**Background**

Tall and outward-facing windows are awkward and risky to clean by hand. Households want a corded window cleaning robot that one person sets on the pane from inside, leaves to work, and lifts off again. The maker is a moulder and assembler of small household appliances.

**Goals**

- Clean upright glass, dry or with a damp cloth, at 1 m² in 3 minutes or less, turns included.
- Work on single or insulated glass of any thickness, with nothing on the far side.
- Turn freely on a pane of 0.4 x 0.4 m.
- Cross raised strips of 1 mm on the glass.
- Notice both window frames and the bare edges of frameless panes.
- After a mains failure, stay in place for at least 15 minutes.
- Obey its remote control from either side of the glass.
- Be carried and placed with one hand. The cloth comes off for washing without tools.

**Constraints**

- Volume: 60,000 a year.
- Size: at most 270 x 270 mm on the glass and 110 mm off it.
- Mass: at most 1.4 kg, without lead and rope.
- Supply: the given adapter, 24 V and 72 W, with a 5.5 x 2.1 mm barrel plug. The hanging lead pulls with 2 N.
- Safety rope: 3 mm thick and 4.5 m long, tied in by the user with a stopper knot. A fall pulls at the knot with 430 N.
- Environment: dust, lint and cleaning fluid on the glass.
- Tooling: a mould may have two slides at most. Assembly is by hand.

The designer's answer:

## What the glass asks for

At the mass limit, weight and lead pull down with 1.4 x 9.8 + 2 = 16 N. The cloth adds drag, at a friction of about 0.4 dry and 0.9 damp. Three cases size the robot: climbing with a damp cloth, standing still without mains, and a fall into the rope.

## Holding on, and sharing the force

| Choice | Options | Decision |
|---|---|---|
| Hold | magnets; pumped suction cups; vacuum fan | Magnets need a partner behind the glass. A cup loses its vacuum on a 1 mm strip. A fan keeps pulling through a leak. |
| Travel | two turning discs; tracks with a separate pad | Discs must wipe and grip with the same damp cloth. Tracks keep rubber for grip and cloth for wiping. |
| Pad mount | fixed to the chassis; floating | See below. |

The fan holds 0.025 bar. A bead under the pad plate encloses 23,600 mm², so the pull is 2,500 Pa x 0.0236 m² = 59 N.

If a fixed pad took half of that, damp drag would be 0.9 x 29.5 = 27 N. With 16 N of weight and lead, the tracks would need 43 N from 29.5 N of load, a friction of 1.45. Rubber on damp glass won't give that.

So the pad sits on a floating plate. A soft lip seals between chassis and plate and puts about 54 N on the chassis. Springs and lip hand back about 6 N. That leaves 48 N on the tracks and 11 N on the pad.

The plate slides on four posts, 1.5 mm toward the glass and 2.5 mm away. Four springs of 0.11 N/mm, shortened from 23 to 15.9 mm, give 0.8 N each.

## Climbing without sliding back

The finished robot weighs 1.2 kg. Climbing takes 12 + 2 + 11 x 0.4 = 18.4 N, a friction of 0.38 under the belts. With a damp pad it is 24 N and 0.5.

| At each drive wheel | Value |
|---|---|
| Needed, damp | 12 N x 17.7 mm = 0.21 N m |
| Motor, steady | 7 mN m x 84 x 0.4 efficiency = 0.23 N m |
| Motor, at current limit | 16 mN m x 84 x 0.4 = 0.5 N m |
| Belt speed | 5,400 rpm / 84 gives about 120 mm/s |

A spur train of 84:1 needs three stages of about 4.4:1, and a brake. A 42:1 worm with a 2:1 spur pair needs neither: its lead angle of 4.8° locks the track when the motor is off. A shielded ball bearing 683 takes the worm's thrust both ways. Two bronze bushes carry the output shaft.

The axles of a track are 52 mm apart, so 48 N rights the robot with 48 x 0.026 = 1.25 N m. Weight, lead and pad tip it with about 0.65 N m.

The belt is 16 mm wide, toothed inside, with a woven band that keeps its pitch. The axles stand 0.32 mm further apart than its free length asks, which takes up the play.

## Making the vacuum, and keeping it on battery

An 80 mm impeller at 15,200 rpm has a tip speed of 64 m/s. Half of 1.2 x 64² is about 2,500 Pa, the pressure wanted. A 60 mm impeller would need 20,300 rpm. The motor drives it directly and is rated for 18,000 rpm, at which it gives about 0.035 bar.

Air enters through 288 holes in the plate, rises past guide vanes round the motor and leaves through two outlets in the handle hump.

On battery the tracks stand still and the fan drops to 0.021 bar: 50 N x 0.4 = 20 N of hold against 14 N. The pack stores 14.8 V x 0.65 Ah = 9.6 Wh; at 26 W for the fan and a little for the electronics, that is about 21 minutes.

From the adapter, the fan takes 1.4 A, both tracks at their limit 1 A and the rest 0.2 A: 2.6 of 3 A.

## Seeing edges, and hearing the remote

A laser sensor looks down through each corner. Its opening is centred 107 mm from the middle along the tracks, and the pad's opening starts at 86 mm. That leaves 21 mm, or 0.18 s at full speed, to stop. Frames are read from track current and speed.

One infrared receiver sits under the top window, behind a light guide. A second faces the glass beside the rear track.

## A rope that pulls on shell and chassis

The rope passes a sleeve in the top shell and an eye in the chassis. Its knot bears on a 2.4 mm roof. Round a 6 mm knot, 430 N / (π x 6 x 2.4) = 9.5 MPa of shear. Two screws beside the eye tie shell and chassis together, and their bosses stand in sockets 1.8 mm deep that take the sideways pull.

## Pieces and how they are made

At 60,000 a year, nearly every plastic piece is injection moulded, with draft and even walls, mostly 1.2 to 1.8 mm thick.

| Pieces | Material | Process and its demands |
|---|---|---|
| Top shell | ABS | Moulded. The grip windows use both slides, so the air outlets shut off on a slant. |
| Pad plate, grips, bezels, fan bowl and cover, battery clamp | ABS | Moulded |
| Chassis, track housings, gear covers, lids, track guard | PC-ABS | Moulded; tougher, for rope, feet and gearboxes |
| Light guide, receiver guard | PC | Moulded; clear, and infrared-passing |
| Impeller, shroud, diffuser | PA6-GF30 | Moulded; the shroud is welded on |
| Wheels, flanges, output gear; worm wheel | Acetal; PA6 | Moulded; the gears' gates stay off their running faces |
| Worm; output shaft | Brass C360; stainless 303 | Turned; the shaft's flats are milled |
| Belts; lip seal | EPDM; silicone | Pressed in moulds |
| Pad; backing and gaskets; dampers; badge, label and window | Microfibre; foam; EPDM; PC film | Die cut |
| Plate springs | Stainless 304 | Coiled |
| Circuit boards | FR4 | Etched and reflowed |

Bought: motors, thermistor, battery, switch, socket, bushes, bearings, pins, clips, screws, nuts, the belts' woven bands and hook-and-loop tape.

## Leads, assembly and service

Leads from the battery's side run in four forks beside the fan, and a silicone tube joins the pressure sensor to the vacuum room. The shell's leads have 150 mm to spare, so they plug in with the shell laid aside.

Track units and fan are closed as units first. The chassis takes the rear receiver board, tracks, fan, edge sensors, seal, plate, main board and battery. The shell follows, with ten screws from below, then the guards. The impeller is balanced on its own motor, by trimming a ring on its back, before the bowl closes. The thermistor is glued to the fan motor once the fan's cover is on.

For service, peel off the pad, remove the front guard and undo the ten screws.

## Check against the brief

| Target | Verdict |
|---|---|
| 270 x 270 x 110 mm | Met: 239 x 240 x 99 mm |
| 1.4 kg | Met: 1.2 kg |
| Turn on a 0.4 m pane | Size met: the corners sweep 330 mm; turning with a damp pad to be tested |
| 1 m² in 3 minutes | To be tested; half-overlapped lanes take about 70 s, plus turns |
| Damp cloth | To be tested: the gears' efficiency of 0.4, on which 0.23 against 0.21 N m rests, and the friction of 0.5 |
| 1 mm strips | Corner pods clear 1.6 mm; crossing to be tested |
| Frames and bare edges | To be tested |
| 15 minutes without mains | To be tested; 21 estimated |
| Any glass, nothing behind it | Met: suction acts from one side only |
| Remote from both sides | To be tested |
| One hand; cloth off without tools | Met: 54 mm between the finger pockets; hook-and-loop tape |
| Adapter | Met when running: 2.6 of 3 A. Not shown for the fan's run-up: 5.5 A for half the time, plus 0.2 A, is already 2.95 A. Its peak has to be worked out, and the fan's current limit lowered if it passes 3 A |
| Dust, lint, cleaning fluid | Not shown: the fan has no filter and the edge sensors' openings no covers. Whether they need them has to be settled by tests with lint and fluid |
| Rope, 430 N | To be tested; the shell may give about 2 mm. Bending of the knot's roof and the pull on the two screws are still to be worked out |
| Two slides a mould | Met: two each for shell and fan cover, one for the track housing |

Weak spots that stay open:

- On glass that is running wet, the belts slip. They need a tread that sheds water.
- The steady torque margin is only a tenth, before friction in belts and bushes. A stronger track motor or a higher gear ratio must raise it.

Weak spots I accept:

- Balancing is a hand step at 60,000 a year.
- The solid bosses beside the rope may leave slight sink marks on the shell.

One hazard I don't accept: the fan motor has no thermal cut-out of its own, and its current limit of 5.5 A is twice the running current, so a jammed fan could overheat. Two guards stand against that:

- A thermistor sits on the motor's brush end. The motor runs about 25 K warmer than the air, which makes 65 °C in a room at 40 °C, and the ABS round it softens at about 95 °C. So the controller sounds an alarm at 75 °C and cuts the fan at 85 °C, with the rope to catch the robot.
- The controller also cuts the fan once its current has stayed at the limit for 3 s. A start takes about 1.5 s: 0.03 N m would bring 0.000022 kg m² to 1,590 rad/s in 1.2 s, and the air's drag adds the rest.

Before release, both have to be tested with the impeller jammed and with the inlet blocked.

design.py (build123d, millimetres) builds the pieces and their assembly, and ends with product, the parts list, where each made piece names the folder of its shop programs. Its other words: bodies: what moves as one, the first standing still; joins: how the copies of a body hold; joints: a tree, each at 0 in the pose drawn; holds_by: the pair that keeps a setting, or hand, or load; lifted: off the floor for this move; stops: copies that meet at the end of a range; couples: gears, screws, belts and cables; rolls: how it runs on the floor; springs: their two ends; cables: drawn only; order: each copy with the way it comes from, and how far; show: about six seconds of the product at work; along: threaded on before the wire is fixed; bends: pressed aside as the other moves; yearly: how many are made in a year; spec: the ratings, loads, sizes and flows of such a product; drives: what moves each axis. Part 1 of 3:

FILE: design.py
"""Window cleaning robot: a vacuum fan holds it to the glass, two rubber tracks drive it, a floating plate carries the pad."""
import functools
import math

from build123d import *


# ---- Mouldings and screws
WALL, THIN, RIB, DRAFT = 1.8, 1.5, 1.2, 0.5
LEAN = math.tan(math.radians(DRAFT))
BOSS_D, PILOT_D, CLEAR_D, WELL_D = 6, 2.3, 3.2, 6.6  # for 2.9 mm tapping screws
SMALL_BOSS_D, SMALL_PILOT_D, SMALL_CLEAR_D = 4.6, 1.75, 2.4  # for 2.2 mm tapping screws
LEAD_IN = 0.4  # chamfer at the mouths of seats and bores
WELD_SHEAR, WELD_DEPTH = 0.3, 0.8  # ultrasonic shear joints are drawn as moulded: so much a side melts away over that depth

# ---- Top shell
HALF, NARROW, CORNER_R, RIM_Z = 120, 1.2, 10, 20  # the half width along X is less by NARROW
DECK_Z, DECK_R = 63, 325
# Rings round the skirt: half width, corner radius, height in the middle of front and back, height at the sides
SKIRT = [(HALF, CORNER_R, RIM_Z, RIM_Z), (119.9, 9.9, 25, 22.6), (117.7, 7.7, 27.3, 24.8), (117, 7, 54.6, 39.6), (107, 3, 71.4, 48.4), (104, 2, 110, 110)]
SKIRT_INSIDE = [(118.2, 8.2, 10, 10), (118.05, 8.05, 24.2, 21.8), (115.9, 5.9, 26.5, 24), (115.2, 5.2, 54, 38.8), (105.2, 2, 70.8, 47.4), (102, 1, 110, 110)]
HUMP_STEP, HUMP_RISE = 15, [37, 35.8, 31.4, 24.2, 17.8, 12.4, 7, 2, 0.1, 0.1]  # over the deck, from the middle outward
SHOULDER_X, SHOULDER_R, FOOT_X, FOOT_R, BLEND = 32, 300, 43.5, 280, 5  # the waist of the hump, seen from above
BADGE_D, BADGE_Z, FILM = 36, 97.4, 0.5
SPRUE_HOLE_D = 5  # under the badge, where the sprue is drilled out
LABEL, LABEL_AT, LABEL_TILT = (50, 18.6), (0, -55.8, 80.8), 21.5
WINDOW, WINDOW_AT, WINDOW_TILT = (46, 19.5), (-80, 36.2, 51.7), 13.8
LAMP_SPOTS, EYE_SPOT, CHIMNEY_Z = [(-92, 38.5), (-68, 38.5)], (-80, 38.5), 36
ROD_D, LAMP_ROD_Z, EYE_ROD_Z = 4.2, 29.2, 32.4  # the light guide's rods end just over lamps and receiver
SOUNDER_SPOT, SOUNDER_RINGS, SOUNDER_HOLE_D = (-81, 19), [(0, 1), (2.3, 6), (4.5, 10)], 1.2
PANEL_AT, PANEL_TILT, PANEL_W, SWITCH_Y, SOCKET_Y = (89, 0, 49.9), 15.3, 15.5, -76, -93
SWITCH_CUT, SOCKET_D = (8.6, 13.5), 11  # cut-outs of a KCD11 rocker and an M11 panel socket
SCOOP_AT, SCOOP_LEAN, SCOOP_RISE, SCOOP_HALF, SCOOP_FLARE = (0, -80, 58.8), 23, 7.6, 25.6, 10
BEZEL, BEZEL_R, BEZEL_CROWN, BEZEL_LIFT, BEZEL_DEPTH = (48, 15.2), 3.6, 1, 0.9, 6
BEZEL_LAP, BEZEL_FLANGE = 0.9, 0.9  # its flange laps the wall at the sides and above
OUTLET, OUTLET_R = (BEZEL[0] - 2 * BEZEL_LAP, BEZEL[1] - BEZEL_LAP), BEZEL_R - BEZEL_LAP  # the opening behind the flange
MOUTH, MOUTH_LIP = (41, 10.2), 1.5
GRIP_LOW, GRIP_TIP, GRIP_TOP, GRIP_BACK, GRIP_WALL, GRIP_STOP, GRIP_DRAFT = (53, 60.2), (60, 68.5), 83, 25.6, 1.3, (30, 75), 0.7  # 10 mm of ledge for the fingers
ROPE_SPOT, ROPE_D, GROOVE_W, GROOVE_BACK, LEDGE_Z = (0, -113.2), 4.6, 10.6, -110.2, 31
KNOT, KNOT_AT, KNOT_ROOF = (13, 11), (0, -112.7), 2.4  # pocket for the stopper knot of a 3 mm rope, open toward the glass
# Shell screws: x, y, height at which boss and pillar meet
ROPE_SCREW_X, ROPE_SCREW_Y, ROPE_SCREW_Z, SOCKET_DEPTH = 13, -111, 24, 1.8  # beside the rope; these bosses stand in sockets, which take the shear of a fall
ROPE_SCREWS = [(s * ROPE_SCREW_X, ROPE_SCREW_Y) for s in (-1, 1)]
SHELL_SCREWS = [(sx * x, sy * y, z) for x, y, z in ((66, 106, 43), (107, 72, 32)) for sx in (-1, 1) for sy in (-1, 1)] + [(x, y, ROPE_SCREW_Z) for x, y in ROPE_SCREWS]

# ---- Chassis
RIM_LOW, RIM_LIP, CHASSIS_Z = 14.5, 1, 15.2  # the rim ends in a lip below the floor, and the plate rises behind it
FLOOR_Z = CHASSIS_Z + WALL
FRAME_X, FRAME_Y, FRAME_Z, SPOKE_Y, BRACE = 54, 50.5, 29.5, 16.5, 22  # ribs that keep the sag under vacuum to about 0.7 mm
STRIP_RIB_Y, STRIP_RIB_Z = -111.4, 23.7  # carries the rope's pull past the front track
FORK_X, FORK_Y, FORK_Z, FORK_W = 34, FRAME_Y, (38.8, 50), 5.4  # cable forks
BARB_SPOT, BARB_D, BARB_Z = (-48, -26), 3.4, 24  # tap for the vacuum sensor
BOARD, BOARD_AT, BOARD_T = (54, 120), (-86, 0, 26), 1.6
BOARD_SCREWS = [(x, s * y) for x, y in ((-102.5, FRAME_Y), (-63.5, 33)) for s in (-1, 1)]
BATTERY, BATTERY_X, CLAMP_Y, CUSHION_T, CUSHION_GAP = (35, 70, 18), 82, 39, 6, 4.5  # it lies flat on the floor, and may swell into its cushion
CLAMP_Z = FLOOR_Z + BATTERY[2] + CUSHION_GAP
SENSOR_BOARD, SENSOR_X, SENSOR_Z, SENSOR_SCREW, SENSOR_PEG, SMALL_BOARD_T = (30, 11), 3.5, 21, -9, -14.5, 1
RECEIVER_BOARD, RECEIVER_AT, RECEIVER_SCREW, RECEIVER_EYE = (39, 9), (0, 110.8, 20.4), 16.5, -8

# ---- Pad plate
PLATE_HALF, PLATE_Z, PLATE_TOP = 118.5, 4.5, 12.6
SKIN_Z = PLATE_Z + WALL
DROP, RISE = 1.5, 2.5  # its travel; on a step of 1.4 mm the chassis pitches 1.2 degrees against it, which takes 1.8 at the outer stop ribs
NOTCH_HALF, NOTCH_Y = 51, 80.5
POD_Z, POD_BACK, POD_R, POD_CHORD, HOOD_Z = 1.6, 2.5, 8.2, 1, 4.6  # the pods clear a step of 1.5 mm
HOLE_D, HOLE_PITCH, HOLE_ROWS = 3, 6.8, [12, 12, 11, 11, 10, 9, 7]  # holes in each row of a quarter of the field
STOP_RIBS = (61, 86)
POSTS, POST_D, CUP_Z = [(x, y) for x in (-76, 76) for y in (-68, 68)], 6, 24
# At 0.025 bar the 23600 mm2 inside the pad's bead give 59 N, and the 21500 mm2 inside the middle of the seal's lip put 54 N of that on the chassis.
# Springs and lip hand 6 N back, which leaves 48 N on the tracks and 11 N on the pad.
SPRING_WIRE, SPRING_D, SPRING_COILS, SPRING_FREE = 0.5, 8.4, 10, 23  # 0.11 N/mm, 0.8 N each
SPRING_FITTED = CUP_Z - WALL - SKIN_Z
SEAL, SEAL_R, SEAL_Z, SEAL_GROOVE, SEAL_COLLAR = (186, 103), 14, 11.2, 1.6, 1.9  # along the middle of its groove
SEAL_FLARE, SEAL_TIP, SEAL_PRELOAD = 6.6, 0.25, 0.3  # the lip is still bent by SEAL_PRELOAD at the plate's lower stop
PAD, PAD_T, BACKING_T, PAD_OPENING, PAD_CHAMFER = (239, 233), 2, 1, (172, 101), 30  # cloth on closed-cell foam
PAD_TOP = PAD_T + BACKING_T
BEAD, BEAD_R, BEAD_BITE, PRESS_INSET = (192, 126), 26, 0.3, 4  # ribs under the plate: one seals in the foam, the other presses the pad's edge
TAPE, TAPE_SIDE, TAPE_Y, TAPE_CORNER = (40, 16), (105.5, 30), 72, (84, 88)  # 1.5 mm when mated, outside the bead

# ---- Track unit: x along the track, y up from the glass, z outward from the robot's middle
AXLE_H, TRACK_Y, BELT_W, BELT_BACK = 20, 94, 16, 2.5
LAND_R = AXLE_H - BELT_BACK
WHEEL_TEETH, RUN_TEETH, TOOTH_H = 30, 14, 1.25
CORD_W, CORD_T = 13, 0.4  # a woven band on the belt's land keeps its pitch
BELT_PITCH = 2 * math.pi * (LAND_R + CORD_T / 2) / WHEEL_TEETH
BELT_X, TAKE_UP = RUN_TEETH * BELT_PITCH / 2, 0.16  # each axle stands out by TAKE_UP: that takes up the play and stretches the belt by 0.13 %, about 10 N
WHEEL_X = BELT_X + TAKE_UP
FLANGE_R, FLANGE_T, FLANGE_LUGS, RIM_BORE, HUB_D, HUB_HALF = 18.8, 1.4, 12, 29, 10.6, 9.7
BAY_HALF, BAY_LOW, BAY_TOP, BAY_IN, BAY_OUT = 48.5, 10.5, 43.5, 83.8, 104.1
BAY_SCREWS = [(0, 30), (-44.6, 39.6), (44.6, 39.6)]
FOOT_H, FOOT_T, FOOT_SPOTS, FOOT_PEG_D = 24, 2.2, (89, 99), 2.2  # a peg between the screws of each foot locates it
FOOT_SLOT = 0.6  # the holes of the foot at the idler's end are so much longer along the track
GUARD_OUT, GUARD_SCREW = 114, (41, 109.3)
# Worm 1:42 and spur pair 12:24 give 84:1, so 5400 rpm move the belt at 120 mm/s
WORM_M, WORM_D, WORM_WHEEL_TEETH = 0.6, 7.2, 42
SPUR_M, PINION_TEETH, GEAR_TEETH, SHIFT, BACKLASH, PRESSURE = 0.7, 12, 24, 0.25, 0.07, 20
LEAD = math.pi * WORM_M
MESH_ANGLE, SPLIT = 157.5, 67  # from the output shaft to the worm wheel; where housing and cover meet
LAY_X = WHEEL_X + SPUR_M * (PINION_TEETH + GEAR_TEETH) / 2 * math.cos(math.radians(MESH_ANGLE))
LAY_H = AXLE_H + SPUR_M * (PINION_TEETH + GEAR_TEETH) / 2 * math.sin(math.radians(MESH_ANGLE))
WORM_H = LAY_H + (WORM_M * WORM_WHEEL_TEETH + WORM_D) / 2
WORM_WHEEL_W, PINION_W, GEAR_W = 5, 8, 7.2
GEAR_END = SPLIT + WORM_WHEEL_W / 2 + PINION_W
WORM_START, WORM_THREAD = 0.2, 11.5
WORM_HUB, WORM_NECK, WORM_COLLAR, WORM_TIP = (7, 4.4), (5, 3.6), (4.2, 2.3), (2.99, 4.5)  # diameter, length
# A ball bearing 683 takes the worm's thrust both ways: its inner ring lies between collar and E-clip, its outer ring in a groove of housing and cover
BEARING, BEARING_INNER_D, BEARING_SHOULDER_D = (3, 7, 3), 4.3, 5.9
BEARING_X = WORM_START + WORM_HUB[1] + WORM_NECK[1] + WORM_THREAD + WORM_COLLAR[1]
CLIP_D, CLIP_OUTSIDE, CLIP_T, CLIP_GROOVE = 1.9, 4.5, 0.5, 0.55  # DIN 6799
WORM_BORE, WORM_BORE_DEPTH, GRUB, GRUB_Z, ROTOR_FLAT = 2.02, 10.5, (2, 2.5), 2.2, 0.75
GEARBOX = [(-0.4, 10.5), (35.5, 10.5), (35.5, 28), (21, 37), (21, 46.5), (-0.4, 46.5)]
GEARBOX_SCREWS = [(31, 39.5), (-12, 21), (6, 50)]
MOTOR_X, MOTOR_D, MOTOR_FLATS, MOTOR_L, MOTOR_NOSE, MOTOR_TAIL = -2.1, 24.2, 18.3, 30.5, 6.2, 10  # FK-280 can
JOURNAL_D, SEAT_D, SEAT_FLAT, GEAR_FLAT = 4.97, 7, 2.75, 1.75
BUSH, SEAT_GRIP = (5, 8, 5), 3  # bore, outside, length to ISO 2795; the parallel part of its seat, and of the gear pin's, in the housing
BUSH_IN, BUSH_OUT = BAY_IN + 0.2, BAY_OUT - 0.2
SHAFT_START = GEAR_END - GEAR_W
SHAFT_STEPS = [BUSH_IN + 0.2 - SHAFT_START, BUSH_OUT - 0.2 - SHAFT_START, BUSH_OUT + 4.5 - SHAFT_START]
LAY_PIN, LAY_PIN_END, IDLER_PIN, IDLER_PIN_START = (3, 22), 82.7, (5, 32), 76.5

# ---- Fan unit
FAN_R, FAN_FLANGE_R, BOWL_Z, DIFFUSER_Z, COVER_Z, DRUM_Z, TOWER_Z, TOWER_HALF = 47, 49, 18.4, 33, 35, 52, 70, 23
EAR_R, EAR_ANGLE, EAR_D = 52.5, 40, 9.6
MOUNT_D, DAMPER_T, DAMPER_GAP = 5.8, 1.5, 1.25  # a rubber washer on each side of an ear; the screw tightens on the mount
MOUNT_Z = DIFFUSER_Z + DAMPER_GAP
FAN_MOUNTS = [(sx * FRAME_X, sy * SPOKE_Y) for sx in (-1, 1) for sy in (-1, 1)]
DUCT_HALF, DUCT_Z, INLET_D = 22.5, 56.8, 35
DUCT_GASKET, DUCT_GASKET_WEB, DUCT_GASKET_FOOT, DUCT_GAP = (41, 10.2, 3), 3.1, 2.1, 2  # foam between duct and bezel: opening and thickness
IMPELLER_D, IMPELLER_Z, EYE_D, BLADES, BLADE_H, SHROUD_T, PEG_R = 80, 22.2, 28.6, 9, 6, 1.2, 28
PEG_HOLE_D, BALANCE_R, BALANCE_H = 1.5, 38, 1.2
BACK_VANES, BACK_VANE_R, BACK_VANE_H, VENT_R, VENT_D = 6, (17, 29), 1.4, 10, 4  # they draw about 0.5 l/s through the motor, from its brush end
VENTS = [(sx * VENT_R / math.sqrt(2), sy * VENT_R / math.sqrt(2)) for sx in (-1, 1) for sy in (-1, 1)]
VANES, VANE_H, PLATE_R, VANE = 12, 7, 40.5, [(25, 38), (36, 23), (FAN_R - 2.8, 0)]
FAN_MOTOR_D, FAN_MOTOR_L, FAN_NOSE, FAN_SCREW_X, FAN_SHAFT, FAN_SEAT, FAN_FLAT = 35.8, 50, 13, 12.5, 5, 3.2, 1.15  # RS-545 can
THERMISTOR, THERMISTOR_AT = (3, 3, 2), (-12, 9)  # on the fan motor's brush end, clear of its vents and tabs

# ---- Sockets on the main board, in the robot's x and y
PLUGS = {"supply": (-87, -43), "switch": (-78, -43), "battery": (-77, 50), "fan": (-65, 0), "front track": (-70, -51.5), "rear track": (-86, 50),
         "front left": (-91, -55.5), "front right": (-63, -42), "rear left": (-94.5, 56), "rear right": (-63, 46), "receiver": (-69, 56), "vacuum": (-76, -26), "thermistor": (-65, 9)}
SENSOR_PLUG_X, RECEIVER_PLUG, RECEIVER_LAMP = -19.7, (8, 1), (0, -1)


# ---------------------------------------------------------------- Shared features
def polar(r, angle):
    return r * math.cos(math.radians(angle)), r * math.sin(math.radians(angle))


def level(z):
    return Plane.XY.offset(z)


def discs(spots, d):
    with BuildSketch() as sketch:
        with Locations(*spots):
            Circle(d / 2)
    return sketch.sketch


def rounded(w, h, r, at=(0, 0)):
    with BuildSketch() as sketch:
        with Locations(at):
            RectangleRounded(w, h, r)
    return sketch.sketch


def strips(*spans):
    """Rectangles, each from (x0, y0) to (x1, y1), as one sketch."""
    with BuildSketch() as sketch:
        for x0, y0, x1, y1 in spans:
            with Locations(((x0 + x1) / 2, (y0 + y1) / 2)):
                Rectangle(abs(x1 - x0), abs(y1 - y0))
    return sketch.sketch


def grow(sketch, z0, z1, draft=DRAFT, mode=Mode.ADD):
    """Extrudes a sketch from z0, where it has its size, to z1; it narrows on the way."""
    extrude(Pos(0, 0, z0) * sketch, amount=abs(z1 - z0), dir=(0, 0, z1 - z0), taper=draft, mode=mode)


def sink(sketch, z0, z1, draft=DRAFT):
    grow(sketch, z0, z1, draft, Mode.SUBTRACT)


def pilots(spots, z0, z1, d=PILOT_D):
    """Cored holes for tapping screws, from their mouths at z0."""
    sink(discs(spots, d + 0.1), z0, z1, 0.6)


def lead_in(spots, d, z, way, size=LEAD_IN):
    """Chamfers the mouths, at z, of bores that run up (way 1) or down (way -1)."""
    sink(discs(spots, d + 2 * size), z, z + way * size, 45)


def prism(sketch, z0, z1, draft=DRAFT):
    with BuildPart() as body:
        grow(sketch, z0, z1, draft)
    return body.part


# ---------------------------------------------------------------- Top shell and its trim
ENDS = [Rot(0, 0, 0), Rot(0, 0, 180)]
LABEL_PLACE = Pos(LABEL_AT) * Rot(LABEL_TILT, 0, 0)
WINDOW_PLACE = Pos(WINDOW_AT) * Rot(0, -WINDOW_TILT, 0)
PANEL_PLACE = Pos(PANEL_AT) * Rot(0, PANEL_TILT, 0)
BEZEL_PLACE = Pos(SCOOP_AT) * Rot(90 - SCOOP_LEAN, 0, 0) * Pos(0, BEZEL_LIFT, 0)  # z out of the scoop's back wall
GRIP_PLACE = Plane.YZ.location  # x along the hump, y up, z out of the flank


def deck(x):
    return DECK_Z - x * x / (2 * DECK_R)


def arch(a, b):
    """The deck's curve between two points across the robot."""
    mid = (a + b) / 2
    return Edge.make_bezier(a, mid + Vector(0, 0, (b.X - a.X) ** 2 / (4 * DECK_R)), b)


def hump_section(y, rise, slope, wall, lift):
    """Across the robot at y: deck, foot, flank, shoulder and crown, set in by wall."""
    shoulder_x, foot_x = SHOULDER_X + y * y / (2 * SHOULDER_R), FOOT_X + y * y / (2 * FOOT_R)
    inward = wall * math.tan(math.atan2(rise, foot_x - shoulder_x) / 2)
    shoulder_x, foot_x = shoulder_x - inward, foot_x - inward
    top, low = rise - wall * math.hypot(1, slope) + lift, -1.03 * wall + lift
    sides = []
    for s in (-1, 1):
        crown, shoulder, foot, flat, edge = (Vector(s * x, y, deck(x) + z) for x, z in ((shoulder_x - BLEND, top), (shoulder_x, top), (foot_x, low), (foot_x + BLEND, low), (HALF + 8, low)))
        upper, lower = shoulder + (foot - shoulder) * 0.28, shoulder + (foot - shoulder) * 0.75
        base = Vector(edge.X, y, 0)
        sides.append((crown, base, [Edge.make_bezier(crown, shoulder, upper), Edge.make_line(upper, lower), Edge.make_bezier(lower, foot, flat), arch(flat, edge), Edge.make_line(edge, base)]))
    (left, left_base, left_edges), (right, right_base, right_edges) = sides
    return Wire([arch(left, right), *right_edges, Edge.make_line(right_base, left_base), *left_edges[::-1]])


@functools.cache
def under_roof(wall=0.0, lift=0.0):
    """All that lies under the deck and the hump."""
    rises = HUMP_RISE[:0:-1] + HUMP_RISE
    slopes = [(b - a) / (2 * HUMP_STEP) for a, b in zip(rises[:1] + rises, rises[1:] + rises[-1:])]
    first = -HUMP_STEP * (len(HUMP_RISE) - 1)
    return Solid.make_loft([hump_section(first + k * HUMP_STEP, rise, slope, wall, lift) for k, (rise, slope) in enumerate(zip(rises, slopes))])


def skirt_ring(half, r, middle, side):
    """A rounded square whose front and back are arched."""
    x, y, edges = half - NARROW, half, []
    corner = middle + (side - middle) * ((x - r) / (x - r / 4)) ** 2
    for s in (1, -1):
        a, b = Vector(-s * (x - r), -s * y, corner), Vector(s * (x - r), -s * y, corner)
        c, d, e = Vector(s * x, -s * (y - r), side), Vector(s * x, s * (y - r), side), Vector(s * (x - r), s * y, corner)
        edges += [Edge.make_bezier(a, Vector(0, -s * y, 2 * middle - corner), b),
                  Edge.make_bezier(b, Vector(s * x, -s * y, side), c, weights=[1, math.sqrt(0.5), 1]), Edge.make_line(c, d),
                  Edge.make_bezier(d, Vector(s * x, s * y, side), e, weights=[1, math.sqrt(0.5), 1])]
    return Wire(edges)


@functools.cache
def scoop(wall=0.0):
    """The hollow before an air outlet: a leaning back wall, flared sides and a floor that rises to the deck's edge."""
    with BuildPart() as body:
        with BuildSketch(Plane.YZ):
            back, floor = polar(40, 90 - SCOOP_LEAN), polar(48, 180 - SCOOP_RISE)
            Polygon((0, 0), back, (floor[0], back[1]), floor, align=None)
        extrude(amount=2 * SCOOP_HALF, both=True)
        with BuildSketch(Plane.XZ):
            top = SCOOP_HALF + 50 * math.tan(math.radians(SCOOP_FLARE))
            low = SCOOP_HALF - 5 * math.tan(math.radians(SCOOP_FLARE))
            Polygon((-low, -5), (low, -5), (top, 50), (-top, 50), align=None)
        extrude(amount=60, both=True, mode=Mode.INTERSECT)
        fillet([e for e in body.edges() if abs(e.center().X) > 1 and e.center().Z < 30 and e.center().Y > 0.6 * floor[0]], 2.5)
        if wall:
            offset(amount=wall)
    return Pos(SCOOP_AT) * body.part


@functools.cache
def scoop_brow():
    """The broad chamfer between a scoop and the hump."""
    with BuildPart() as body:
        for height, half, back, r in ((-3.6, 25, -2, 3), (-1.8, 28.4, 0.3, 6), (-0.3, 31, 3.2, 9), (1.6, 37, 8, 13)):
            with BuildSketch(Plane(Pos(0, -73, 76.1) * Rot(19.6, 0, 0) * Pos(0, 0, height))):
                with Locations((0, back - 35)):
                    RectangleRounded(2 * half, 70, r)
        loft(ruled=True)
        split(bisect_by=Plane(Pos(SCOOP_AT) * Rot(-SCOOP_RISE, 0, 0) * Pos(0, 0, 0.4)))
    return body.part


def outlet(w, h, r, crown, foot=0.0):
    """An air outlet's outline: a flat sill, rounded corners and an arched top."""
    with BuildSketch() as sketch:
        with BuildLine():
            Polyline((-w / 2, foot + h - crown), (-w / 2, foot), (w / 2, foot), (w / 2, foot + h - crown))
            ThreePointArc((w / 2, foot + h - crown), (0, foot + h), (-w / 2, foot + h - crown))
        make_face()
        fillet(sketch.vertices(), r)
    return sketch.sketch


def grip_outline(inset=0.0):
    with BuildSketch() as sketch:
        with BuildLine():
            Polyline((-GRIP_TIP[0] - 2, GRIP_TIP[1]), (-GRIP_LOW[0], GRIP_LOW[1]), GRIP_LOW, (GRIP_TIP[0] + 2, GRIP_TIP[1]))
            ThreePointArc((GRIP_TIP[0] + 2, GRIP_TIP[1]), (0, GRIP_TOP), (-GRIP_TIP[0] - 2, GRIP_TIP[1]))
        make_face()
        fillet(sketch.vertices(), 2.4)
        if inset:
            offset(amount=-inset)
    return sketch.sketch


def grip_windows():
    return [end * GRIP_PLACE * prism(grip_outline(), GRIP_BACK, 150, -GRIP_DRAFT) for end in ENDS]


def outlet_windows():
    return [end * BEZEL_PLACE * prism(outlet(*OUTLET, OUTLET_R, BEZEL_CROWN), 1, -3 * WALL, 0) for end in ENDS]


def groove(wall=0.0):
    """The rope groove in the front wall."""
    width = GROOVE_W + 2 * wall
    return prism(rounded(width, 30, width / 2 - 0.1, (0, GROOVE_BACK + wall - 15)), LEDGE_Z - wall, 70, -DRAFT)


def panel_outline(margin=0.0):
    with BuildSketch() as sketch:
        with Locations((0, (SWITCH_Y + SOCKET_Y) / 2 + 4.5)):
            RectangleRounded(PANEL_W + 2 * margin, SWITCH_Y - SOCKET_Y + 9, 1.5 + margin)
        with Locations((0, SOCKET_Y)):
            Circle(PANEL_W / 2 + margin)
    return sketch.sketch


@functools.cache
def shell_outside():
    """The shell as one solid, with all that the cavity shapes."""
    with BuildPart() as body:
        add(Solid.make_loft([skirt_ring(*ring) for ring in SKIRT], ruled=True))
        add(under_roof(), mode=Mode.INTERSECT)
        sink(discs([(0, 0)], BADGE_D + 0.8), BADGE_Z, BADGE_Z + 4, -55)
        add([end * scoop() for end in ENDS], mode=Mode.SUBTRACT)
        add([end * scoop_brow() for end in ENDS], mode=Mode.SUBTRACT)
        add(groove(), mode=Mode.SUBTRACT)
        add(LABEL_PLACE * prism(rounded(LABEL[0] + 0.4, LABEL[1] + 0.4, 2.7), 0, 4, -25), mode=Mode.SUBTRACT)
        add(WINDOW_PLACE * prism(rounded(WINDOW[0] + 0.4, WINDOW[1] + 0.4, 1.7), 0, 4, -20), mode=Mode.SUBTRACT)
        add(PANEL_PLACE * prism(panel_outline(), 0, 4, -20), mode=Mode.SUBTRACT)
    return body.part


@functools.cache
def shell_room():
    """The room inside the shell, with all that the core shapes."""
    with BuildPart() as body:
        add(Solid.make_loft([skirt_ring(*ring) for ring in SKIRT_INSIDE], ruled=True))
        add(under_roof(WALL), mode=Mode.INTERSECT)
        sink(discs([(0, 0)], BADGE_D + 2.6), BADGE_Z - WALL, BADGE_Z + 4, -55)
        add([end * scoop(WALL) for end in ENDS], mode=Mode.SUBTRACT)
        add(groove(WALL), mode=Mode.SUBTRACT)
        # Pads behind the brows and the three recesses keep the wall even
        add([end * Pos(0, 1.3, -1.2) * scoop_brow() for end in ENDS], mode=Mode.SUBTRACT)
        add(LABEL_PLACE * prism(rounded(LABEL[0] + 2, LABEL[1] + 2, 3), -WALL, 2, -40), mode=Mode.SUBTRACT)
        add(WINDOW_PLACE * prism(rounded(WINDOW[0] + 2, WINDOW[1] + 2, 3), -WALL, 2, -40), mode=Mode.SUBTRACT)
        add(PANEL_PLACE * prism(panel_outline(1), -WALL, 2, -40), mode=Mode.SUBTRACT)
        # Screw bosses
        for x, y, z in SHELL_SCREWS:
            sink(discs([(x, y)], BOSS_D), z, deck(x) + 2, -DRAFT)
            grow(discs([(x, y)], PILOT_D + 0.1), z, z + 11, 0.6)
        # The rope's sleeve, on which the chassis bears in a fall, and the ribs on which the grips stop
        sink(discs([ROPE_SPOT], ROPE_D + 2.8), RIM_Z, LEDGE_Z, -DRAFT)
        sink(strips(*[(sx * (GRIP_BACK - 3), y - 0.45, sx * (GRIP_BACK + 8), y + 0.45) for sx in (-1, 1) for y in (-GRIP_STOP[0], GRIP_STOP[0])]), GRIP_STOP[1], BADGE_Z, -DRAFT)
        # Ribs up to the deck tie the bosses beside the rope to the front wall and to the groove
        rib_z = ROPE_SCREW_Z + SOCKET_DEPTH + 1
        sink(strips(*[(x - 0.5, -SKIRT_INSIDE[2][0] - 1, x + 0.5, -BAY_OUT - THIN - 0.7) for x, _ in ROPE_SCREWS]) - discs(ROPE_SCREWS, BOSS_D - 2), rib_z, DECK_Z, -DRAFT)
        sink(strips((2 - ROPE_SCREW_X, ROPE_SCREW_Y - 0.6, ROPE_SCREW_X - 2, ROPE_SCREW_Y + 0.6)), rib_z, DECK_Z, -DRAFT)
        # Chimneys round the light guide's rods
        sink(discs([*LAMP_SPOTS, EYE_SPOT], ROD_D + 2.5), CHIMNEY_Z, DECK_Z, -DRAFT)
    return body.part


@functools.cache
def shell_holes():
    """Through holes along the mould's pull."""
    sound = [Vector(SOUNDER_SPOT) + Vector(polar(r, 360 * k / count)) for r, count in SOUNDER_RINGS for k in range(count)]
    slant = math.cos(math.radians(PANEL_TILT))
    panel_x = (PANEL_PLACE * Pos(0, 0, -WALL / 2)).position.X
    with BuildPart() as holes:
        grow(discs(sound, SOUNDER_HOLE_D), deck(SOUNDER_SPOT[0]) - 4, deck(SOUNDER_SPOT[0]) + 3, 0)
        grow(discs([*LAMP_SPOTS, EYE_SPOT], ROD_D + 0.1), CHIMNEY_Z - 1, DECK_Z, -DRAFT)
        grow(discs([ROPE_SPOT], ROPE_D), LEDGE_Z + 1, RIM_Z, 0.6)
        grow(discs([ROPE_SPOT], ROPE_D + 1), LEDGE_Z + 0.1, LEDGE_Z - 0.9, 30)  # no edge for the rope to bend over
        grow(rounded(SWITCH_CUT[0] / slant + 0.4, SWITCH_CUT[1], 0.3, (panel_x, SWITCH_Y)), PANEL_AT[2] - 5, PANEL_AT[2] + 4, -DRAFT)
        grow(rounded(SOCKET_D / slant + 0.6, SOCKET_D + 0.1, SOCKET_D / 2, (panel_x, SOCKET_Y)), PANEL_AT[2] - 5, PANEL_AT[2] + 4, -DRAFT)
    return holes.part


def make_shell():
    with BuildPart() as shell:
        add(shell_outside())
        add(shell_room(), mode=Mode.SUBTRACT)
        add(shell_holes(), mode=Mode.SUBTRACT)
        add(grip_windows(), mode=Mode.SUBTRACT)
        add(outlet_windows(), mode=Mode.SUBTRACT)
        sink(discs([(0, 0)], SPRUE_HOLE_D), BADGE_Z + 1, BADGE_Z - WALL - 1, 0)
    return shell.part


def grip_block(reach):
    return prism(grip_outline(0.1), GRIP_BACK, reach, -GRIP_DRAFT)


def make_grip():
    """A finger pocket that lines a window in the hump's flank; its rim follows the flank."""
    with BuildPart(mode=Mode.PRIVATE) as flank:
        add(GRIP_PLACE.inverse() * under_roof(0.0, 0.3))
        with BuildSketch(Plane.XZ.offset(-GRIP_LOW[1] + 2)):
            with Locations((0, FOOT_X + 3 + FOOT_R)):
                Rectangle(150, 2 * FOOT_R + 40)
                Circle(FOOT_R, mode=Mode.SUBTRACT)
            split(bisect_by=Plane.XZ.offset(-FOOT_R), keep=Keep.TOP)
        extrude(amount=-2.8)
    with BuildPart() as grip:
        add(grip_block(60))
        sink(grip_outline(GRIP_WALL + 0.1), GRIP_BACK + GRIP_WALL, 62, -GRIP_DRAFT)
        add(flank.part, mode=Mode.INTERSECT)
    return grip.part


def make_bezel():
    """The black mouth of an air outlet: a flange that stops on the wall, and a sleeve with a bell that opens wider above than below."""
    with BuildPart() as bezel:
        grow(outlet(BEZEL[0] - 0.2, BEZEL[1] - 0.2, BEZEL_R, BEZEL_CROWN, 0.1), BEZEL_FLANGE, 0, 0)
        grow(outlet(OUTLET[0] - 0.2, OUTLET[1] - 0.25, OUTLET_R + 0.8, BEZEL_CROWN, 0.15), 0, -BEZEL_DEPTH)
        for z, spread in ((-BEZEL_DEPTH, 0), (-2, 0.15), (-0.1, 0.4), (BEZEL_FLANGE, 1)):
            with BuildSketch(level(z)):
                add(outlet(MOUTH[0] + 4.6 * spread, MOUTH[1] + 2.8 * spread, 1.8 + spread, BEZEL_CROWN, MOUTH_LIP - 0.5 * spread))
        loft(ruled=True, mode=Mode.SUBTRACT)
    return bezel.part


def make_badge():
    with BuildPart() as badge:
        with BuildSketch():
            Circle(BADGE_D / 2)
        extrude(amount=FILM)
    return badge.part


def make_label():
    with BuildPart() as label:
        with BuildSketch():
            RectangleRounded(*LABEL, 2.5)
        extrude(amount=FILM)
    return label.part


def make_window():
    with BuildPart() as window:
        with BuildSketch():
            RectangleRounded(*WINDOW, 1.5)
        extrude(amount=FILM)
    return window.part


def make_light_guide():
    """Three clear rods on a bar; they carry the lamps' light up to the window, and the remote's down to its receiver."""
    with BuildPart() as guide:
        grow(rounded(LAMP_SPOTS[1][0] - LAMP_SPOTS[0][0] + 8, 7, 2, EYE_SPOT), CHIMNEY_Z, CHIMNEY_Z - THIN, 1)
        grow(discs([*LAMP_SPOTS, EYE_SPOT], ROD_D), CHIMNEY_Z, DECK_Z)
        for spots, end in ((LAMP_SPOTS, LAMP_ROD_Z), ([EYE_SPOT], EYE_ROD_Z)):
            grow(discs(spots, ROD_D), CHIMNEY_Z - THIN, end)
        split(bisect_by=Plane(WINDOW_PLACE * Pos(0, 0, -0.3)), keep=Keep.BOTTOM)
    return guide.part


# ---------------------------------------------------------------- Chassis
UNITS = [end * Plane.XZ.location for end in ENDS]  # front and rear track unit
# At the middle of each rounded corner of the plate, x pointing out along the diagonal
CORNERS = [Pos(sx * (PLATE_HALF - NARROW - CORNER_R), sy * (PLATE_HALF - CORNER_R)) * Rot(0, 0, math.degrees(math.atan2(sy, sx))) for sy in (-1, 1) for sx in (-1, 1)]
FAN_EARS = [polar(EAR_R, angle) for angle in (EAR_ANGLE, 180 - EAR_ANGLE, 180 + EAR_ANGLE, -EAR_ANGLE)]
CLAMP_SCREWS = [(BATTERY_X, s * CLAMP_Y) for s in (-1, 1)]
GUARD_SCREWS = [(sx * GUARD_SCREW[0], sy * GUARD_SCREW[1]) for sy in (-1, 1) for sx in (-1, 1)]
RECEIVER_SCREWS = [(s * RECEIVER_SCREW, RECEIVER_AT[1]) for s in (-1, 1)]
SENSOR_SCREWS = [(corner * Pos(SENSOR_SCREW, 0)).position for corner in CORNERS]


def body_outline(half, r):
    return rounded(2 * (half - NARROW), 2 * half, r)


def half_moon(r, chord):
    """A corner's sensor opening: a circle cut off behind its middle."""
    with BuildSketch() as sketch:
        Circle(r)
        split(bisect_by=Plane.YZ.offset(-chord))
        fillet(sketch.vertices().filter_by_position(Axis.X, -chord - 0.01, -chord + 0.01), 0.6)
    return sketch.sketch


def seal_outline(margin=0.0):
    return rounded(SEAL[0] + 2 * margin, SEAL[1] + 2 * margin, SEAL_R + margin)


def screw_bosses(spots, top, d=BOSS_D, pilot=PILOT_D, floor=FLOOR_Z):
    """Bosses on the chassis floor, their pilot holes cored down to floor."""
    grow(discs(spots, d), top, FLOOR_Z - 0.2, -DRAFT)
    pilots(spots, top, floor, pilot)


def knot_room(margin=0.0):
    return rounded(KNOT[0] + 2 * margin, KNOT[1] + 2 * margin, 4 + margin, KNOT_AT)


def make_chassis():
    edge_x, edge_y, lid_y, bed = HALF - NARROW - WALL, HALF - WALL, BAY_OUT + THIN + 0.3, BATTERY[0] / 2 + 0.3
    with BuildPart() as chassis:
        grow(body_outline(HALF, CORNER_R), CHASSIS_Z, RIM_Z)
        sink(body_outline(HALF - WALL, CORNER_R - WALL), RIM_Z, FLOOR_Z)
        # The rim's lip, and the thicker strips outside the tracks on which the guards lie
        grow(body_outline(HALF, CORNER_R) - body_outline(HALF - RIM_LIP, CORNER_R - RIM_LIP), CHASSIS_Z, RIM_LOW, 0)
        grow(strips(*[(-BAY_HALF, s * lid_y, BAY_HALF, s * (HALF - RIM_LIP / 2)) for s in (-1, 1)]), CHASSIS_Z, RIM_LOW, 0)
        # Ribs: a frame round the fan, and spokes out to the rim that leave the battery a flat bed
        ribs = [(s * FRAME_X - RIB / 2, -edge_y - 1, s * FRAME_X + RIB / 2, edge_y + 1) for s in (-1, 1)]
        ribs += [(-edge_x - 1, s * FRAME_Y - RIB / 2, edge_x + 1, s * FRAME_Y + RIB / 2) for s in (-1, 1)]
        spokes = ((-edge_x - 1, -FRAME_X), (FRAME_X, BATTERY_X - bed - RIB / 2), (BATTERY_X + bed + RIB / 2, edge_x + 1))
        ribs += [(start, s * SPOKE_Y - RIB / 2, end, s * SPOKE_Y + RIB / 2) for start, end in spokes for s in (-1, 1)]
        for rib in ribs:
            grow(strips(rib), RIM_Z, FLOOR_Z - 0.2, -DRAFT)
        # The frame is a deep girder that takes the suction to the tracks' feet
        for reach, top in ((BAY_IN - 3, FRAME_Z), (FOOT_SPOTS[1], FOOT_H - 0.5)):
            grow(strips(*[(s * FRAME_X - RIB / 2, -reach, s * FRAME_X + RIB / 2, reach) for s in (-1, 1)]), top, FLOOR_Z - 0.2, -DRAFT)
        for reach, top in ((FRAME_X, FRAME_Z), (BATTERY_X + bed + RIB, FOOT_H - 0.5)):
            grow(strips(*[(-reach, s * FRAME_Y - RIB / 2, reach, s * FRAME_Y + RIB / 2) for s in (-1, 1)]), top, FLOOR_Z - 0.2, -DRAFT)
        grow(strips(*[(s * ROPE_SCREW_X, STRIP_RIB_Y - RIB / 2, s * FRAME_X, STRIP_RIB_Y + RIB / 2) for s in (-1, 1)]), STRIP_RIB_Z - 0.5, FLOOR_Z - 0.2, -DRAFT)
        # Tabs that locate the shell
        for inset, top in ((-0.5, RIM_Z), (0.25, RIM_Z + 1.8)):
            tabs = [(sx * (edge_x - THIN), y - 4, sx * (edge_x - inset), y + 4) for sx in (-1, 1) for y in (-33, 33)]
            tabs += [(x - 4, sy * (edge_y - THIN), x + 4, sy * (edge_y - inset)) for sy in (-1, 1) for x in (-82, 82)]
            grow(strips(*tabs), top, FLOOR_Z - 0.2, -DRAFT)
        # Openings for the track units, and bosses for their feet and their guards
        for end in ENDS:
            opening = strips((-BAY_HALF - 0.3, -BAY_IN + WALL + 0.3, BAY_HALF + 0.3, -lid_y), (-WHEEL_X - 4, -IDLER_PIN_START + 1.7, -WHEEL_X + 4, -BAY_IN),
                             (GEARBOX[0][0] - 2, -SPLIT + 6.8, GEARBOX[1][0] + 2, -BAY_IN),
                             *[(s * WHEEL_X - 5.8, -BAY_OUT, s * WHEEL_X + 5.8, -BUSH_OUT - 6.6) for s in (-1, 1)])
            sink(end * opening, RIM_LOW, FLOOR_Z, 0)
        for y in FOOT_SPOTS:
            screw_bosses([(sx * FRAME_X, sy * y) for sx in (-1, 1) for sy in (-1, 1)], FOOT_H + (y - BAY_IN) * LEAN, floor=CHASSIS_Z)
        pegs = discs([(sx * FRAME_X, sy * TRACK_Y) for sx in (-1, 1) for sy in (-1, 1)], FOOT_PEG_D - 0.1)
        grow(pegs, FOOT_H + 1.6, FLOOR_Z - 0.2, -DRAFT)
        grow(pegs, FOOT_H + 1.6, FOOT_H + 1.6 + LEAD_IN, 45)
        screw_bosses(GUARD_SCREWS, STRIP_RIB_Z, floor=RIM_LOW)
        # Fan seat with shouldered mounts, vacuum tap, the groove that holds the seal, and braces round the inlet
        sink(discs([(0, 0)], INLET_D + 0.4), CHASSIS_Z, FLOOR_Z, 0)
        lead_in([(0, 0)], INLET_D + 0.4, FLOOR_Z, -1)
        grow(discs(FAN_MOUNTS, 8.4), DIFFUSER_Z - THIN - DAMPER_GAP, FLOOR_Z - 0.2, -DRAFT)
        grow(discs(FAN_MOUNTS, MOUNT_D), MOUNT_Z, FRAME_Z, -DRAFT)
        pilots(FAN_MOUNTS, MOUNT_Z, MOUNT_Z - 9)
        sink(discs(FAN_MOUNTS, 5), MOUNT_Z - 10.5, CHASSIS_Z, -1)
        grow(discs([BARB_SPOT], BARB_D), BARB_Z, FLOOR_Z - 0.2, -1)
        sink(discs([BARB_SPOT], 1.4), BARB_Z, CHASSIS_Z, 0.7)
        for s in (1, -1):
            faces = sorted((s * SEAL_GROOVE / 2, s * (SEAL_GROOVE / 2 + RIB)))
            grow(seal_outline(faces[1]), CHASSIS_Z, SEAL_Z)
            sink(seal_outline(faces[0]), CHASSIS_Z, SEAL_Z, -DRAFT)
        brace_x, brace_y = ((size - SEAL_GROOVE - RIB) / 2 for size in SEAL)
        for s in (-1, 1):
            grow(strips((s * BRACE - RIB / 2, -brace_y, s * BRACE + RIB / 2, brace_y)), SEAL_Z, CHASSIS_Z, -DRAFT)
            grow(strips((-brace_x, s * BRACE - RIB / 2, brace_x, s * BRACE + RIB / 2)), SEAL_Z, CHASSIS_Z, -DRAFT)
        # Spring cups that guide the plate's posts
        grow(discs(POSTS, SPRING_D + 4.4), CUP_Z, FLOOR_Z - 0.2, -DRAFT)
        sink(discs(POSTS, SPRING_D + 1.2), CUP_Z - WALL, CHASSIS_Z, -DRAFT)
        sink(discs(POSTS, POST_D + 0.6), CUP_Z - WALL, CUP_Z, 0)
        lead_in(POSTS, SPRING_D + 1.2, CHASSIS_Z, 1, 0.8)
        lead_in(POSTS, POST_D + 0.6, CUP_Z - WALL, 1, 0.3)
        # The rope's eye before the front track, and hollow pillars for the shell's screws
        grow(rounded(KNOT[0] + 4.6, KNOT[1] + 2, 3, (0, KNOT_AT[1] + 0.2)), RIM_Z, FLOOR_Z - 0.2, -DRAFT)
        sink(knot_room(), RIM_Z - KNOT_ROOF, RIM_LOW, -DRAFT)
        sink(discs([ROPE_SPOT], ROPE_D), RIM_Z - KNOT_ROOF, RIM_Z, 0)
        lead_in([ROPE_SPOT], ROPE_D, RIM_Z - KNOT_ROOF, 1)
        for x, y, z in SHELL_SCREWS:
            beside_rope = (x, y) in ROPE_SCREWS
            grow(discs([(x, y)], WELL_D + 2.8), z + SOCKET_DEPTH * beside_rope, FLOOR_Z - 0.2, -DRAFT)
            sink(discs([(x, y)], WELL_D), z - 2, RIM_LOW, -DRAFT)
            sink(discs([(x, y)], CLEAR_D), z - 2, z, 0)
        sink(discs(ROPE_SCREWS, BOSS_D + 0.15), ROPE_SCREW_Z, ROPE_SCREW_Z + SOCKET_DEPTH, -DRAFT)
        lead_in(ROPE_SCREWS, BOSS_D + 0.15, ROPE_SCREW_Z + SOCKET_DEPTH, -1)
        # Main board and battery
        screw_bosses(BOARD_SCREWS, BOARD_AT[2])
        screw_bosses(CLAMP_SCREWS, CLAMP_Z, floor=CLAMP_Z - 10)
        sink(discs(CLAMP_SCREWS, 3), CLAMP_Z - 11.5, CHASSIS_Z, -DRAFT)
        grow(strips(*[(BATTERY_X + s * bed, -FRAME_Y, BATTERY_X + s * (bed + RIB), FRAME_Y) for s in (-1, 1)]), FOOT_H + 0.5, FLOOR_Z - 0.2, -DRAFT)
        # Cable forks beside the fan
        forks = [(sx * FORK_X, sy * FORK_Y) for sx in (-1, 1) for sy in (-1, 1)]
        grow(strips(*[(x - 1.1, y - 5, x + 1.1, y + 5) for x, y in forks]), FORK_Z[1], FLOOR_Z - 0.2, -DRAFT)
        sink(strips(*[(x - 2, y - FORK_W / 2, x + 2, y + FORK_W / 2) for x, y in forks]), *FORK_Z, -DRAFT)
        # Edge sensors: a black hood into each pod, a boss and a peg
        for corner in CORNERS:
            grow(corner * half_moon(POD_R - 0.5, POD_CHORD - 0.5), CHASSIS_Z, HOOD_Z)
            sink(corner * half_moon(POD_R - 1.8, POD_CHORD - 1.8), HOOD_Z, FLOOR_Z)
            grow(corner * discs([(SENSOR_PEG, 0)], 3.2), SENSOR_Z, FLOOR_Z - 0.2, -DRAFT)
            grow(corner * discs([(SENSOR_PEG, 0)], 1.6), SENSOR_Z, SENSOR_Z + 1.8, 0)
        screw_bosses(SENSOR_SCREWS, SENSOR_Z, SMALL_BOSS_D, SMALL_PILOT_D, CHASSIS_Z)
        # Receiver behind the rear track
        screw_bosses(RECEIVER_SCREWS, RECEIVER_AT[2], SMALL_BOSS_D, SMALL_PILOT_D, RIM_LOW)
        sink(rounded(16.5, 7, 2, (RECEIVER_EYE / 2, RECEIVER_AT[1] - 0.2)), RIM_LOW, FLOOR_Z, 0)
    return chassis.part


def make_guard(receiver):
    """The strip under the rim, outside a track. The rear one passes infrared to the receiver and shows the lamp; the front one is notched right through for the rope's knot."""
    height, middle = RIM_LOW - BAY_LOW, (BAY_OUT + 0.1 + GUARD_OUT) / 2
    spots = [(s * GUARD_SCREW[0], GUARD_SCREW[1] - middle) for s in (-1, 1)]
    with BuildPart() as guard:
        grow(rounded(2 * BAY_HALF, GUARD_OUT - BAY_OUT - 0.1, 0.8), height, 0, 1)
        for x, length in ((0, 2 * GUARD_SCREW[0] - 9.6), (-BAY_HALF + 2.3, 2.2), (BAY_HALF - 2.3, 2.2)):
            sink(rounded(length, GUARD_OUT - BAY_OUT - 2.5, 0.8, (x, 0)), height, THIN, 1)
        sink(discs(spots, 6), 0, height - 1.4, 1)
        sink(discs(spots, CLEAR_D), 0, height, 0)
        if receiver:
            sink(discs([(RECEIVER_LAMP[0], RECEIVER_AT[1] + RECEIVER_LAMP[1] - middle)], 5.8), 0, THIN, 0)
            sink(discs([(RECEIVER_EYE, RECEIVER_AT[1] - 0.5 - middle)], 3.6), 0, THIN, 0)
        else:
            sink(rounded(KNOT[0], 2 * KNOT[1], 4, (0, -KNOT_AT[1] + KNOT[1] / 2 - middle)), 0, height, -1)
    return guard.part


def make_track_guard():
    return make_guard(receiver=False)


def make_receiver_guard():
    return make_guard(receiver=True)


def make_battery_clamp():
    with BuildPart() as clamp:
        grow(rounded(14, 2 * CLAMP_Y + 10, 4), 0, 4.4, 1)
        sink(rounded(14 - 2 * THIN, 2 * CLAMP_Y + 10 - 2 * THIN, 4 - THIN), 4.4, WALL, 1)
        sink(discs([(0, s * CLAMP_Y) for s in (-1, 1)], CLEAR_D), 0, WALL, 0)
    return clamp.part


def make_battery_cushion():
    with BuildPart() as cushion:
        with BuildSketch():
            RectangleRounded(13, BATTERY[1] - 10, 2)
        extrude(amount=CUSHION_T)
    return cushion.part


# ---------------------------------------------------------------- Pad plate
def plate_outline(inset=0.0):
    with BuildSketch() as sketch:
        add(body_outline(PLATE_HALF - inset, CORNER_R - inset))
        for s in (-1, 1):
            add(rounded(2 * (NOTCH_HALF + inset), 60, 5 + inset, (0, s * (NOTCH_Y - inset + 30))), mode=Mode.SUBTRACT)
        fillet([v for v in sketch.vertices() if abs(v.X) < 2 * NOTCH_HALF - 20 and abs(v.Y) > PLATE_HALF - 5], 2.4 - inset)
    return sketch.sketch


def pad_edge(inset=0.0):
    """The pad's outer edge: a square with cut corners and a notch for each track."""
    with BuildSketch() as sketch:
        Rectangle(PAD[0] - 2 * inset, PAD[1] - 2 * inset)
        chamfer(sketch.vertices(), PAD_CHAMFER - (2 - math.sqrt(2)) * inset)
        with Locations((0, NOTCH_Y - inset + 30), (0, inset - NOTCH_Y - 30)):
            Rectangle(2 * (NOTCH_HALF + inset) - 1, 60, mode=Mode.SUBTRACT)
        fillet([v for v in sketch.vertices() if abs(v.Y) > NOTCH_Y - inset + 1], 9 - inset)
        fillet([v for v in sketch.vertices() if abs(abs(v.Y) - NOTCH_Y + inset) < 0.01], 5 + inset)
    return sketch.sketch

def make_pad_plate():
    post_top = CUP_Z + DROP
    holes = [(sx * (i + 1) * HOLE_PITCH, sy * (k + 1) * HOLE_PITCH) for k, count in enumerate(HOLE_ROWS) for i in range(count) for sx in (-1, 1) for sy in (-1, 1)]
    with BuildPart() as plate:
        grow(plate_outline(), PLATE_Z, PLATE_TOP)
        sink(plate_outline(THIN), PLATE_TOP, SKIN_Z)
        sink(strips((-NOTCH_HALF + 6, -NOTCH_Y - 2, NOTCH_HALF - 6, NOTCH_Y + 2)), PLATE_TOP, SKIN_Z)  # the gearboxes reach over these edges
        # Ribs, clear of the seal's lip; those at the front and back rim are the upper stop
        grow(strips(*[(sx * x - RIB / 2, sy * 92, sx * x + RIB / 2, sy * (PLATE_HALF - 0.4)) for x in STOP_RIBS for sx in (-1, 1) for sy in (-1, 1)]), CHASSIS_Z - RISE, SKIN_Z - 0.2, -DRAFT)
        grow(strips(*[(s * 107 - RIB / 2, -66, s * 107 + RIB / 2, 66) for s in (-1, 1)]), SKIN_Z, SKIN_Z + 2.8, 0)
        grow(strips((-80, -RIB / 2, 80, RIB / 2), (-RIB / 2, -47, RIB / 2, 47)), SKIN_Z, SKIN_Z + 1.5, 0)
        grow(strips((-83, -RIB / 2, 83, RIB / 2), (-RIB / 2, -48.5, RIB / 2, 48.5)), PLATE_Z, PLATE_Z - 1.5, 0)
        # Under the plate: the bead that closes the vacuum room, and the rib that presses the pad's edge on the glass
        grow(rounded(BEAD[0] + RIB, BEAD[1] + RIB, BEAD_R + RIB / 2) - rounded(BEAD[0] - RIB, BEAD[1] - RIB, BEAD_R - RIB / 2), PLATE_Z, PAD_TOP - BEAD_BITE, 0)
        grow(pad_edge(PRESS_INSET) - pad_edge(PRESS_INSET + RIB) - strips((-TAPE[0] / 2 - 2, -NOTCH_Y, TAPE[0] / 2 + 2, NOTCH_Y)), PLATE_Z, PAD_TOP, 0)
        # Guide posts with a lead-in, and spring seats
        grow(discs(POSTS, POST_D), post_top - 0.8, SKIN_Z - 0.2, -DRAFT)
        grow(discs(POSTS, POST_D), post_top - 0.8, post_top, 35)
        grow(discs(POSTS, SPRING_D - 2 * SPRING_WIRE - 0.3), SKIN_Z, SKIN_Z + 2, 0)
        pilots(POSTS, post_top, post_top - 9)
        sink(discs(POSTS, 3.4), PLATE_Z, post_top - 10.5, 0.7)
        # Corner pods
        with BuildSketch(mode=Mode.PRIVATE) as pod:
            add(CORNERS[3].inverse() * body_outline(PLATE_HALF, CORNER_R))
            split(bisect_by=Plane.YZ.offset(-POD_BACK))
            fillet(pod.vertices().filter_by_position(Axis.X, -POD_BACK - 0.01, -POD_BACK + 0.01), 2.4)
        for corner in CORNERS:
            grow(corner * pod.sketch, PLATE_Z, POD_Z, 2)
            sink(corner * half_moon(POD_R, POD_CHORD), POD_Z, SKIN_Z)
            sink(corner * discs([(-0.1, s * (POD_R + 2.4)) for s in (-1, 1)], 2.2), SKIN_Z, POD_Z + THIN, 1)
        # Air holes, and the way for a driver to the shell's screws
        sink(discs(holes, HOLE_D), PLATE_Z, SKIN_Z, 0)
        sink(discs([(x, y) for x, y, _ in SHELL_SCREWS if (x, y) not in ROPE_SCREWS], WELL_D + 0.6), PLATE_Z, SKIN_Z, 0)
    return plate.part


def make_lip_seal():
    """A collar squeezed into the chassis' groove, and a lip that the outside air presses on the plate. The lip is drawn free, as moulded; the plate bends it up at every point of its travel."""
    lip_z, side = SKIN_Z - DROP - SEAL_PRELOAD, SEAL_COLLAR / 2
    with BuildPart() as seal:
        for margin, z in ((side - 0.4, CHASSIS_Z), (side, CHASSIS_Z - 0.8), (side, SEAL_Z - 0.3), (SEAL_FLARE, lip_z + SEAL_TIP), (SEAL_FLARE, lip_z)):
            with BuildSketch(level(z)):
                add(seal_outline(margin))
        loft(ruled=True)
        for margin, z in ((0.4 - side, CHASSIS_Z), (-side, CHASSIS_Z - 0.8), (-side, SEAL_Z - 0.1), (SEAL_FLARE - SEAL_TIP, lip_z)):
            with BuildSketch(level(z)):
                add(seal_outline(margin))
        loft(ruled=True, mode=Mode.SUBTRACT)
    return seal.part


def pad_outline():
    w, h = PAD_OPENING[0] / 2, PAD_OPENING[1] / 2
    with BuildSketch() as opening:
        with BuildLine():
            for s in (-1, 1):
                ThreePointArc((-s * (w - 2.5), s * (h - 4)), (0, s * h), (s * (w - 2.5), s * (h - 4)))
                ThreePointArc((s * (w - 2.5), s * (h - 4)), (s * w, 0), (s * (w - 2.5), -s * (h - 4)))
        make_face()
        fillet(opening.vertices(), 10)
    with BuildSketch() as sketch:
        add(pad_edge())
        add(opening.sketch, mode=Mode.SUBTRACT)
    return sketch.sketch


def make_pad():
    with BuildPart() as pad:
        extrude(pad_outline(), amount=PAD_T, dir=(0, 0, 1))
    return pad.part


def make_pad_backing():
    """The pad's airtight layer."""
    with BuildPart() as backing:
        extrude(pad_outline(), amount=BACKING_T, dir=(0, 0, 1))
    return backing.part


def make_tape():
    with BuildPart() as tape:
        Box(*TAPE, (PLATE_Z - PAD_TOP) / 2, align=(Align.CENTER, Align.CENTER, Align.MIN))
    return tape.part


def make_plate_spring():
    with BuildPart() as spring:
        with BuildSketch():
            Circle(SPRING_D / 2)
            Circle(SPRING_D / 2 - SPRING_WIRE, mode=Mode.SUBTRACT)
        extrude(amount=SPRING_FITTED)
    return spring.part


# ---------------------------------------------------------------- Track unit
MID_WALL = BAY_IN - WALL
ALONG_WORM = Plane(origin=(0, WORM_H, SPLIT), x_dir=(0, 1, 0), z_dir=(1, 0, 0)).location  # z along the motor's shaft
FOOT_HOLES = [(s * FRAME_X, z) for s in (-1, 1) for z in FOOT_SPOTS]


def gear_room(margin=0.0):
    with BuildSketch() as sketch:
        Polygon(*GEARBOX, align=None)
        fillet(sketch.vertices().filter_by_position(Axis.Y, 0, 30), 7)
        fillet(sketch.vertices().filter_by_position(Axis.Y, 36, 50), 1.8)
        if margin:
            offset(amount=margin)
    return sketch.sketch


def motor_room(margin=0.0):
    return rounded(MOTOR_L + 0.4 + 2 * margin, MOTOR_D + 0.4 + 2 * margin, 0.3 + margin, (MOTOR_X - MOTOR_L / 2, WORM_H))


def bearing_boss(margin=0.0):
    return rounded(BEARING[2] + 1.7 + 2 * margin, BEARING[1] + 3.6 + 2 * margin, 0.8, (BEARING_X + BEARING[2] / 2 + 0.3, WORM_H))


def gearbox_seats(margin=0.0):
    """Half-round seats in the joint face, for both ends of the motor and for the worm's bearing."""
    seats = ((MOTOR_NOSE + 0.06, MOTOR_X - 1, 1), (MOTOR_TAIL + 0.06, MOTOR_X - MOTOR_L - 3, MOTOR_X - MOTOR_L + 1),
             (BEARING_SHOULDER_D, BEARING_X - 2, BEARING_X + BEARING[2] + 1.6), (BEARING[1], BEARING_X - 0.02, BEARING_X + BEARING[2] + 0.02))
    return [ALONG_WORM * prism(discs([(0, 0)], d + 2 * margin), start, end, 0) for d, start, end in seats]


def bay_outline(low):
    with BuildSketch() as sketch:
        add(strips((-BAY_HALF, low, BAY_HALF, BAY_TOP)))
        fillet(sketch.vertices().group_by(Axis.Y)[-1], 3.9)
    return sketch.sketch


def foot_pins():
    """The holes for screws and peg in the feet, which a slide forms."""
    holes = [(CLEAR_D, x, z) for x, z in FOOT_HOLES] + [(FOOT_PEG_D, s * FRAME_X, TRACK_Y) for s in (-1, 1)]
    pins = []
    for d, x, z in holes:
        with BuildPart() as pin:
            with BuildSketch(Plane((x, FOOT_H - 0.5, z), x_dir=(1, 0, 0), z_dir=(0, 1, 0))):
                if x < 0:
                    SlotOverall(d + FOOT_SLOT, d)
                else:
                    Circle(d / 2)
            extrude(amount=FOOT_T + 4)
        pins.append(pin.part)
    return pins
